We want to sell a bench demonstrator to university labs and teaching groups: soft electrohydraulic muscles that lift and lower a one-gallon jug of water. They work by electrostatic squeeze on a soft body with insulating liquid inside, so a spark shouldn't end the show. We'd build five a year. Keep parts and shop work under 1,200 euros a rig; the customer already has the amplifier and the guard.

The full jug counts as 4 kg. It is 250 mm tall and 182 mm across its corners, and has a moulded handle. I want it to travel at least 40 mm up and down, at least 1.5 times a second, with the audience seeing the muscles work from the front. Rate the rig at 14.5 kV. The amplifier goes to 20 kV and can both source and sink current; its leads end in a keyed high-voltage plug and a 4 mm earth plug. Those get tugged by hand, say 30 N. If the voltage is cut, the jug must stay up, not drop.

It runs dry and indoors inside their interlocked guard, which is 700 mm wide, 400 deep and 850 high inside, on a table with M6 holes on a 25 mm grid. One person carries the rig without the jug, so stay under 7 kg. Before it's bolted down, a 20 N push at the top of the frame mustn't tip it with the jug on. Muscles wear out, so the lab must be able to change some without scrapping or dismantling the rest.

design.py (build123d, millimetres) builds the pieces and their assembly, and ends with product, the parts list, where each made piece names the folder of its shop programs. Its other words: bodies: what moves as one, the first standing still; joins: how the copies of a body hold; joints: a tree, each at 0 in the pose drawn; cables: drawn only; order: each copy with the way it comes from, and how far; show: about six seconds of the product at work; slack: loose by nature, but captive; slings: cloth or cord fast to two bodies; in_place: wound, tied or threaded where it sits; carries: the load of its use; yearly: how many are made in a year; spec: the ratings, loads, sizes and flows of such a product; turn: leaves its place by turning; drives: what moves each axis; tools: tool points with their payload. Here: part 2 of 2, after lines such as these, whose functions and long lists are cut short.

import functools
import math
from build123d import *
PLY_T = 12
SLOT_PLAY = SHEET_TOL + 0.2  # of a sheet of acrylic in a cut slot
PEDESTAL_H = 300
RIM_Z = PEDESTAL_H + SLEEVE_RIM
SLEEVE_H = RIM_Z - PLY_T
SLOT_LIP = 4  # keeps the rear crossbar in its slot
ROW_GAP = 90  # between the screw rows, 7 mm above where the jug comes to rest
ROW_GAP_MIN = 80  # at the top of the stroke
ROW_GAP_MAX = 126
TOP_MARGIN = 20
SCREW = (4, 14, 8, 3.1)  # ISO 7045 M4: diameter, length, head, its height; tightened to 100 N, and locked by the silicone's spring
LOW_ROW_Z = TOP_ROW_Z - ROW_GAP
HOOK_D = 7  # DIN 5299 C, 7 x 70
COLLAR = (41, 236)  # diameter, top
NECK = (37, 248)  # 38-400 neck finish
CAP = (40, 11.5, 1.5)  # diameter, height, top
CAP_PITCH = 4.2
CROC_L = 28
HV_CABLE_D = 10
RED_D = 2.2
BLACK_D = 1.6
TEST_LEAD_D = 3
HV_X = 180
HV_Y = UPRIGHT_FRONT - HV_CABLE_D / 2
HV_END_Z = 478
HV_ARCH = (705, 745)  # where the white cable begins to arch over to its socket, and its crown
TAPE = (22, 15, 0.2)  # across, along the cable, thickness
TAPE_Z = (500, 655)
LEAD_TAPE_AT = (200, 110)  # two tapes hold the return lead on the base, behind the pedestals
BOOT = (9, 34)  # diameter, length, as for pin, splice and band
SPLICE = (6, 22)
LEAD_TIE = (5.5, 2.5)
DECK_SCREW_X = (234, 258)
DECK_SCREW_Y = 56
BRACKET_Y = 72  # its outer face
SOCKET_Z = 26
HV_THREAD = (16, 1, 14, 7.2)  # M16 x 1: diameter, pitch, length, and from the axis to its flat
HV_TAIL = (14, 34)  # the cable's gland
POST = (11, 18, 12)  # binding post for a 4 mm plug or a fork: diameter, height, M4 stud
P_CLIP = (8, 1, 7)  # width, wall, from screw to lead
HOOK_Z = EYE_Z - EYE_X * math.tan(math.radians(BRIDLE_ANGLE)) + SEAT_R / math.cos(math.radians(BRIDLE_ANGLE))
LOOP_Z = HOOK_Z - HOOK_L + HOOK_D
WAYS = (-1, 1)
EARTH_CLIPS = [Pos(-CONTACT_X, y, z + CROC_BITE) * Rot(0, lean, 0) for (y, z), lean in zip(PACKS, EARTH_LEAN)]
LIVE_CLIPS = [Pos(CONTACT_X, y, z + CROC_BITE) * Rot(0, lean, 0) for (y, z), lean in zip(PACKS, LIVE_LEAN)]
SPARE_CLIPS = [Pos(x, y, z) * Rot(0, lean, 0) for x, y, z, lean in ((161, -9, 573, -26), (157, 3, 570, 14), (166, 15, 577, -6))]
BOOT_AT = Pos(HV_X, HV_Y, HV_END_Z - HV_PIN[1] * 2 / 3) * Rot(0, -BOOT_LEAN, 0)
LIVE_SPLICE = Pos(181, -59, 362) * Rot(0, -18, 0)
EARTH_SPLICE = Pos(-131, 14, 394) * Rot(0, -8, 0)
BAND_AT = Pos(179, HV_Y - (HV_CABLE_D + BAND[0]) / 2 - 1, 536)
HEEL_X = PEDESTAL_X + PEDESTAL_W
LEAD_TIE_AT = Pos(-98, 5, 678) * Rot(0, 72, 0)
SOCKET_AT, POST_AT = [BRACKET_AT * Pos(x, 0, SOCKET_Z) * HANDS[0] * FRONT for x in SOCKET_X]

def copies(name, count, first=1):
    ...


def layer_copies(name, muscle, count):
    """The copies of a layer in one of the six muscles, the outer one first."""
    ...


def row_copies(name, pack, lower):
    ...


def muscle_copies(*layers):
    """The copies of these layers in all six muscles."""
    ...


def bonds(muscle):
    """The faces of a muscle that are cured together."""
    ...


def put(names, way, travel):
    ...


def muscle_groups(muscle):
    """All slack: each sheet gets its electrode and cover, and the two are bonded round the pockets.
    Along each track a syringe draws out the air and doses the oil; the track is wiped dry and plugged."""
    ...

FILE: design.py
def pack_group(pack):
    """The two bars lie as far apart as the blank's rows. Each sealed pouch is drawn out by its side borders to their outer ticks,
    and held until the strips are tight. The load gives the lengthwise stretch.
    The live tape is laid on the first pouch's open pad; its front end is held up until the second pouch is on, and then folded down."""
    return {"group": f"pack {pack + 1}", "steps": [
        {"put": [CROSSBARS[pack], f"Lower bar-{pack + 1}"]},
        put(f"@muscle {2 * pack + 2}", FORE, 10),
        {"put": [f"Contact foil-{pack + 1}"], "in_place": "wound"},
        {**put(f"@muscle {2 * pack + 1}", FORE, 10), "aside": {f"Contact foil-{pack + 1}": [0, 0, TOP_MARGIN]}},
        {"put": [f"Earth foil-{pack + 1}"], "in_place": "wound"},
        put([UPPER_STRIPS[pack], f"Strip-{pack + 1}"], FORE, 10),
        put(row_copies("Screw", pack, False) + row_copies("Screw", pack, True), FORE, 20),
        put(row_copies("Nut", pack, False) + row_copies("Nut", pack, True), AFT, 8),
        *[put(binder_copies(k), (way, 0, 0), 15) for k, (bar, way) in enumerate(zip(BINDER_BARS, BINDER_WAYS)) if bar == pack]]}


def stand_steps(n):
    return [put(copies("Board", 4, 4 * n - 3), TOP, 20),
            put(f"Deck-{n}", TOP, 20),
            put(f"Sleeve-{n}", TOP, SLEEVE_H + 10),
            put(f"Foot-{n}", TOP, 10),
            put(copies("Foot screw", 4, 4 * n - 3), TOP, 20),
            put([f"Inner web-{n}", f"Outer web-{n}"], TOP, 10),
            put(f"Panel-{n}", FORE, 10)]


def binder_copies(k):
    return [BINDER_NAMES[k], *copies("Binder lever", 2, 2 * k + 1)]


def end_of(at, z, way=1):
    """Where a lead meets a fitting, z along its axis, and the way that it runs there."""
    return (at * Pos(0, 0, z)).position, way * Plane(at).z_dir


def lead(d, finish, *points):
    """A wire on the frame. A point that has no direction of its own takes it from its neighbours."""
    spots = [Vector(p[0]) if len(p) == 2 else Vector(p) for p in points]
    ways = [Vector(p[1]) if len(p) == 2 else (spots[k + 1] - spots[k]).normalized() + (spots[k] - spots[k - 1]).normalized() for k, p in enumerate(points)]
    return {"d": d, "finish": finish, "through": [["frame", list(spot), list(way.normalized())] for spot, way in zip(spots, ways)]}


def red_lead(k, *arch):
    beside = Vector(0.6 * RED_D, 0, 0).rotate(Axis.Z, 120 * k + 30)
    run = [(BAND_AT.position + beside, BOTTOM), *[tuple(Vector(p) + 1.2 * beside) for p in ((172, -67, 488), (165, -63, 438), (167, -60, 406))]]
    return lead(RED_D, "#c81e3c plastic", end_of(LIVE_CLIPS[k], CROC_L), *arch, *run, end_of(LIVE_SPLICE * Pos(beside / 2), SPLICE[1], -1))


def black_lead(k, arch, *route):
    tied = [end_of(LEAD_TIE_AT * Rot(0, 0, 270 - 120 * k) * Pos(0.6 * BLACK_D, 0, 0), -way * LEAD_TIE[1] / 2, -1) for way in WAYS]
    return lead(BLACK_D, "black plastic", end_of(EARTH_CLIPS[k], CROC_L), *arch, *tied, *route, end_of(EARTH_SPLICE * Pos((k - 1) * BLACK_D, 0, 0), SPLICE[1], -1))


def white_cable():
    """From its socket up beside the right upright, over, and down the panel."""
    x, bend = SOCKET_AT.position.X, 4 * HV_CABLE_D
    rise = Vector(x, BRACKET_Y - HV_TAIL[1] - bend, HV_ARCH[0])
    fall = Vector(HV_X, HV_Y, HV_ARCH[0])
    return lead(HV_CABLE_D, "#f2f2ee plastic", end_of(SOCKET_AT, -HV_TAIL[1], -1), ((x, rise.Y, PEDESTAL_H + SOCKET_Z + bend), TOP), (rise, TOP),
                ((rise + fall) / 2 + Vector(0, 0, HV_ARCH[1] - HV_ARCH[0]), fall - rise), *[((HV_X, HV_Y, z), BOTTOM) for z in (HV_ARCH[0], *TAPE_Z[::-1], HV_END_Z)])


def return_lead():
    """Over the left foot, through the two clips, down to the base, and up behind the right pedestal to the earth post."""
    deck_y, (tape_x, tape_y), post = DECK_SCREW_Y + P_CLIP[2], LEAD_TAPE_AT, POST_AT.position
    return lead(TEST_LEAD_D, "black plastic", end_of(EARTH_SPLICE, 0, -1), (-130, 30, 355), (-144, 52, 322), (-178, 61, 310),
                *[((-x - way * P_CLIP[0] / 2, deck_y, PEDESTAL_H + P_CLIP[1] + TEST_LEAD_D / 2), LEFT) for x, way in zip(DECK_SCREW_X, WAYS)],
                ((-HEEL_X, deck_y, RIM_Z + TEST_LEAD_D), LEFT), ((-HEEL_X - 14, deck_y + 4, 290), BOTTOM), (-HEEL_X - 10, 85, 150), (-HEEL_X + 5, 105, 45),
                *[((way * tape_x + end * TAPE[1] / 2, tape_y, PLY_T + TEST_LEAD_D / 2), RIGHT) for way in WAYS for end in WAYS],
                (HEEL_X - 10, 105, 45), (HEEL_X + 8, 85, 150), ((HEEL_X + 10, 50, 300), TOP), ((HEEL_X, 34, post.Z), LEFT), end_of(POST_AT, -POST[2]))


def made(name, material, finish):
    return {name: {"folder": name.lower().replace(" ", "_"), "material": material, "finish": finish}}


TOP, BOTTOM, FORE, AFT, LEFT, RIGHT = (0, 0, 1), (0, 0, -1), (0, -1, 0), (0, 1, 0), (-1, 0, 0), (1, 0, 0)
CROSSBARS = ["Front crossbar-1", "Middle crossbar-1", "Rear crossbar-1"]
UPPER_STRIPS = ["Front strip-1", "Strip-4", "Strip-5"]
BINDER_NAMES = [f"{colour} binder clip-{n}" for colour in ("Blue", "Red", "Yellow") for n in (1, 2)]
BINDER_BARS = (0, 2, 0, 2, 1, 1)
BINDER_WAYS = (-1, -1, 1, 1, -1, 1)
MEMBRANES = ("shell sheet", "bond layer", "cover rim", "cover coat")
MILKY = "#e6e8ee silicone"
BINDER_CLIP = {"bought": "binder clip 15 mm", "material": "spring steel"}
GALLON = {"bought": "one-gallon jug of water, tinted blue, with 38-400 cap", "prop": True}
CLEAR_TAPE = {"bought": "clear adhesive tape 15 mm", "material": "acetate", "finish": "clear"}
COPPER_TAPE = {"bought": "tinned copper tape 12 mm, conductive adhesive", "material": "copper", "finish": "tin"}
CROCODILE = {"bought": "micro crocodile clip 28 mm, 5 A, solder barrel", "material": "mild steel S235", "finish": "nickel", "grams": 1}
PAYLOAD = 4  # kg
STROKE = (ROW_GAP_MIN - ROW_GAP, ROW_GAP_MAX - ROW_GAP)
STROKE_TIME = 0.27  # seconds, one way
SWAY = (1.5, 10)  # sideways, where the jug then nearly touches a pedestal, and fore and aft, where it is free
TWIST = 15
PIECES = {
    "Oil fill": {"bought": "natural ester transformer oil, 0.23 ml", "material": "oil", "finish": "clear #e8e6b0", "grams": 0.2},
    "Fill plug": {"bought": "silicone sealant, one drop", "material": "silicone", "finish": MILKY},
    "Contact foil": COPPER_TAPE,
    "Earth foil": COPPER_TAPE,
    "Screw": {"bought": "ISO7045 M4x14", "material": "PA6", "finish": "black plastic", "grams": 0.35},
    "Nut": {"bought": "ISO4032 M4", "material": "PA6", "finish": "black plastic", "grams": 0.1},
    "Foot screw": {"bought": "TAPPING 2.9x16"},
    "Cable tie": {"bought": "cable tie 2.5 x 140", "material": "PA6", "finish": "white plastic"},
    "Blue binder clip": {**BINDER_CLIP, "finish": "#3a3ad0 paint"},
    "Red binder clip": {**BINDER_CLIP, "finish": "#b01e32 paint"},
    "Yellow binder clip": {**BINDER_CLIP, "finish": "#f0cc3c paint"},
    "Binder lever": {**BINDER_CLIP, "finish": "nickel"},
    "Crocodile clip": CROCODILE,
    "Spare clip": CROCODILE,
    "Splice": {"bought": "crimp splice in heat-shrink sleeve", "finish": "black plastic", "grams": 1.5},
    "Tape band": {"bought": "PVC insulating tape, three turns", "material": "PVC", "finish": "black plastic"},
    "Cable tape": CLEAR_TAPE,
    "Lead tape": CLEAR_TAPE,
    "Lead tie": {"bought": "cable tie 2.5 x 100, trimmed", "material": "PA6", "finish": "white plastic"},
    "Lead clip": {"bought": "P-clip 3 mm", "material": "PA6", "finish": "black plastic"},
    "HV socket": {"bought": "high-voltage panel socket 30 kV, keyed, with cable gland", "finish": "white plastic", "grams": 25,
                  "threads": [{"male": True, "d": HV_THREAD[0], "pitch": HV_THREAD[1], "from": [0, 0, 0], "to": [0, 0, -HV_THREAD[2]]}]},
    "Socket nut": {"bought": "ISO4035 M16x1"},
    "HV pin": {"bought": "crimp pin terminal 2 mm", "material": "brass C260", "finish": "brass"},
    "Insulated clip": {"bought": "crocodile clip with vinyl boot, 5 A", "finish": "#d01c2c plastic", "grams": 3},
    "Earth post": {"bought": "earth binding post 4 mm, uninsulated", "material": "brass C360", "finish": "nickel",
                   "threads": [{"male": True, "d": SCREW[0], "pitch": 0.7, "from": [0, 0, 0], "to": [0, 0, -POST[2]]}]},
    "Post nut": {"bought": "ISO4032 M4"},
    "Bridle": {"bought": "braided polyester cord 4 mm, 0.45 m", "material": "fabric", "finish": "#4f8ff0 fabric", "grams": 5},
    "Handle loop": {"bought": "braided polyester cord 2 mm, 0.15 m", "material": "fabric", "finish": "#7f9ff0 fabric", "grams": 0.5},
    "Snap hook": {"bought": "snap hook DIN 5299 C 7 x 70, 180 kg", "material": "mild steel S235", "finish": "zinc steel"},
    "Jug": {**GALLON, "material": "HDPE", "finish": "clear #aab9ee plastic",
            "threads": [{"male": True, "d": NECK[0], "pitch": CAP_PITCH, "from": [0, 0, NECK[1]], "to": [0, 0, COLLAR[1]]}]},
    "Water": {**GALLON, "finish": "#6496e0 plastic", "grams": 3785},
    "Cap": {**GALLON, "material": "HDPE", "finish": "#5a50e0 plastic",
            "threads": [{"male": False, "d": NECK[0], "pitch": CAP_PITCH, "from": [0, 0, 0], "to": [0, 0, CAP[2] - CAP[1]]}]},
}
for name in ("Base", "Board", "Deck"):
    PIECES |= made(name, "plywood", "plywood" if name == "Board" else "#24262c paint")
for name in ("Foot", "Inner web", "Outer web", "Panel", "Front crossbar", "Middle crossbar", "Rear crossbar", "Lower bar", "Front strip", "Strip", "End link"):
    PIECES |= made(name, "acrylic", "clear")
# Sheets, bond and cover are Shore 00-30 silicone. The electrodes are conducting polyacrylamide hydrogel with lithium chloride,
# Each layer is cut as a slack blank, and is stretched to the drawn shape in the finished pouch, by the clamps and the load.
for name, finish in (("shell sheet", MILKY), ("bond layer", MILKY), ("electrode", "#dde6e2 silicone"), ("cover rim", MILKY), ("cover coat", MILKY)):
    PIECES |= made(name.capitalize(), "silicone", finish) | made(f"Front {name}", "silicone", finish)
PIECES |= made("Sleeve", "card", "#464955 card") | made("Socket bracket", "aluminium 5052-H32", "aluminium")

product = {
    "name": "Planar muscle, six in parallel",
    "yearly": 5,
    "pieces": PIECES,
    "bodies": {
        "frame": [],
        "lower clamps": [*copies("Lower bar", 3), *copies("Strip", 3), *[c for name in ("Screw", "Nut") for k in range(3) for c in row_copies(name, k, True)],
                         *copies("End link", 2), *copies("Cable tie", 2), "Bridle-1"],
        "load": ["Snap hook-1", "Handle loop-1", "Jug-1", "Water-1", "Cap-1"],
    },
    "joins": [
        *[[f"Board-{k + 1}", plate, "glue"] for k in range(8) for plate in ("Base-1", f"Deck-{k // 4 + 1}")],
        *[[f"Sleeve-{n}", f"Board-{4 * n - k}", "glue"] for n in (1, 2) for k in (2, 3)],
        # Two-part acrylic cement, which fills the taper of a cut edge
        *[[f"{a}-{n}", f"{b}-{n}", "glue"] for n in (1, 2) for a, b in (("Inner web", "Foot"), ("Outer web", "Foot"), ("Panel", "Foot"), ("Panel", "Inner web"), ("Panel", "Outer web"))],
        *[[name, CROSSBARS[bar], "clamp"] for name, bar in zip(BINDER_NAMES, BINDER_BARS)],
        *[[bar, f"Inner web-{n}", "rests"] for bar in CROSSBARS for n in (1, 2)],
        # Not glue: silicone cured onto silicone, and gel grafted to its primed sheet under UV
        *[join for muscle in range(6) for join in bonds(muscle)],
        # The oil is a liquid, shut in by its two sheets, the bond and the plug
        *[[f"Oil fill-{k + 1}", *layer_copies("bond layer", k // 2, 1), "rests"] for k in range(12)],
        *[[f"Crocodile clip-{n}", f"Earth foil-{n}", "clamp"] for n in (1, 2, 3)],
        *[[f"Crocodile clip-{n + 3}", f"Contact foil-{n}", "clamp"] for n in (1, 2, 3)],
        ["Insulated clip-1", "HV pin-1", "clamp"],
        # The tapes stick by their own adhesive
        *[[tape, "Panel-2", "glue"] for tape in copies("Cable tape", 2)],
        *[[tape, "Base-1", "glue"] for tape in copies("Lead tape", 2)],
        *[[f"Cable tie-{n}", "Lower bar-2", "tie"] for n in (1, 2)],
        *[["Bridle-1", f"End link-{n}", "tie"] for n in (1, 2)],
        ["Handle loop-1", "Snap hook-1", "linked"],
    ],
    "joints": [
        # Positive with voltage. The taut silicone is its only guide, and the voltage limit ends its travel
        {"name": "stretch", "type": "slide", "on": "frame", "moves": "lower clamps", "at": [0, 0, LOW_ROW_Z], "axis": BOTTOM, "range": list(STROKE)},
        {"name": "sway", "type": "ball", "on": "lower clamps", "moves": "load", "at": [0, 0, HOOK_Z - HOOK_D / 2], "axis": TOP, "slack": True,
         "range": {"tilt": [-SWAY[0], SWAY[0]], "lean": [-SWAY[1], SWAY[1]], "turn": [-TWIST, TWIST]}},
    ],
    # The membranes are fast in both clamps and elastic; the electrodes and the oil inside them stretch with them
    "slings": [[copy, "frame", "lower clamps"] for copy in muscle_copies(*MEMBRANES)],
    # Each muscle carries 6.8 N, 115 kPa on its two slack sheets. At a shear modulus of 40 kPa it then hangs 83 mm long, with an 80 mm waist.
    # A steady 14.5 kV lowers the jug 11 mm. It bounces at 2 Hz, so a sine of 0 to 11.5 kV at 1.9 Hz swings it from 66 to 112 mm: 69%.
    # The 1.3 mm between the electrodes thins to 0.54 as drawn and to 0.27 at the bottom. In that swing the field peaks at 39 kV/mm,
    # and at 48 in the pockets' corners, where stretched film of this silicone stands about 60. A steady 14.5 kV gives 46.
    # The cross tension stays above 40 kPa, so the film neither wrinkles nor pulls in. Discharged at full stretch, the six pull with 60 N.
    "drives": [{"joint": "stretch", "by": ["Shell sheet-1", "Lower bar-2"], "rated": 42, "peak": 60, "speed": 270, "brake": False}],
    "tools": [{"on": "Snap hook-1", "at": [0, 0, LOOP_Z], "payload_kg": PAYLOAD}],
    # Supply: one rail, 0 to 14.5 kV and 2 mA, from a 20 kV bench amplifier that sources and sinks. Its cabinet holds the current
    # limit, the bleed resistor, the interlock and the stop button, which cuts the output and closes the dump relay: the jug then rises.
    # The muscles draw 0.35 mA and store 0.3 J, and the clips are bare: the rig must run inside an interlocked guard
    # All live leads are silicone wire rated 20 kV
    # Live: HV socket, white cable, pin, insulated clip, test lead, splice, three red leads, right-hand foils, the six inner electrodes.
    # Return: the six outer electrodes, left-hand foils, three black leads, splice, return lead, earth post.
    # On a pack's face the way from the live clip to the earthed gel leads under the tight clamp strip, or 29 mm round it, and through the coat.
    # There is no brake or encoder; the stretch can be read as capacitance through the same two leads.
    "cables": [
        white_cable(),
        lead(TEST_LEAD_D, "black plastic", end_of(BOOT_AT, -BOOT[1], -1), (200, -60, 405), (217, -63, 372), (240, -65, 349), (239, -64, 330), (217, -62, 328), (196, -60, 340), end_of(LIVE_SPLICE, 0)),
        red_lead(0, (72, -33, 677), (108, -54, 676), (138, -61, 659), (161, -66, 626), (176, -68, 583)),
        red_lead(1, (82, -14, 683), (112, -48, 680), (141, -65, 660), (163, -69, 627), (177, -70, 583)),
        red_lead(2, (60, 25, 660), (80, 6, 674), (110, -42, 673), (135, -58, 660), (158, -64, 626), (173, -66, 583)),
        black_lead(0, [(-43, -25, 689), (-62, -12, 688)], (-134, -5, 661), (-148, -8, 620), (-156, -4, 565), (-164, 2, 515), (-154, 8, 466)),
        black_lead(1, [(-28, 1, 688), (-48, 3, 694), (-74, 5, 686)], (-122, 10, 672), (-147, 13, 652), (-152, 14, 600), (-160, 14, 550), (-178, 14, 510), (-164, 14, 464)),
        black_lead(2, [(-50, 26, 662), (-68, 16, 680)], (-130, 15, 668), (-143, 17, 630), (-153, 18, 570), (-160, 20, 520), (-150, 18, 468)),
        return_lead(),
        # Three spare leads, not connected, hang from the yellow clip's lever
        *[lead(RED_D, "#c81e3c plastic", ((184, 11 + k * RED_D, 640), LEFT), (168 + k * RED_D, 12 + k * RED_D, 630), end_of(at, CROC_L, -1)) for k, at in enumerate(SPARE_CLIPS)],
    ],
    "order": [
        *[group for muscle in range(6) for group in muscle_groups(muscle)],
        *[pack_group(pack) for pack in range(3)],
        {"put": ["Base-1"]},
        *stand_steps(1),
        *stand_steps(2),
        put([*copies("Lead clip", 2), "Socket bracket-1"], TOP, 20),
        put(copies("Foot screw", 4, 9), TOP, 50),
        put(["HV socket-1", "Earth post-1"], AFT, 40),
        put(["Socket nut-1", "Post nut-1"], FORE, 40),
        *[put(f"@pack {n}", TOP, 160) for n in (1, 2)],
        {"put": ["@pack 3"], "path": [[0, 0, SLOT_LIP + SLOT_PLAY], [0, 120, 0]]},
        *[{"put": [f"End link-{n}"], "path": [[way * 16, 0, 0], [0, -90, 0]]} for n, way in zip((1, 2), WAYS)],
        {"put": copies("Cable tie", 2), "in_place": "threaded"},
        put("Snap hook-1", FORE, 60),
        {"put": ["Bridle-1"], "in_place": "tied"},
        put(["Jug-1", "Water-1", "Cap-1"], FORE, 250),
        {"put": ["Handle loop-1"], "in_place": "tied"},
        *[put(f"Crocodile clip-{k + 1}", Plane(at).z_dir, 60) for k, at in enumerate(EARTH_CLIPS + LIVE_CLIPS)],
        put("Splice-1", AFT, 40),
        put(["Splice-2", "HV pin-1", *copies("Cable tape", 2)], FORE, 20),
        {"put": ["Tape band-1", "Lead tie-1"], "in_place": "wound"},
        put("Insulated clip-1", BOTTOM, 15),
        put(copies("Lead tape", 2), TOP, 20),
        *[put(f"Spare clip-{n}", AFT, 60) for n in (1, 2, 3)],
    ],
    "show": [
        *[{"move": {"stretch": end * share, "sway.turn": turn}, "seconds": STROKE_TIME}
          for share, turn in ((0.3, 0), (0.6, 1), (0.9, 3), (1, 5), (1, 4), (1, 1), (1, -3), (1, -5), (0.7, -4), (0.4, -2)) for end in STROKE[::-1]],
        {"move": {"stretch": 0, "sway.turn": 0}, "seconds": STROKE_TIME},
    ],
    "carries": [{"on": ["Snap hook-1"], "newtons": 39}],
    "spec": {"grams": 6200, "volts": 14500},  # the mass is an estimate, without the jug: 1.8 kg of rig, and 4.4 kg of pedestals with their base
}
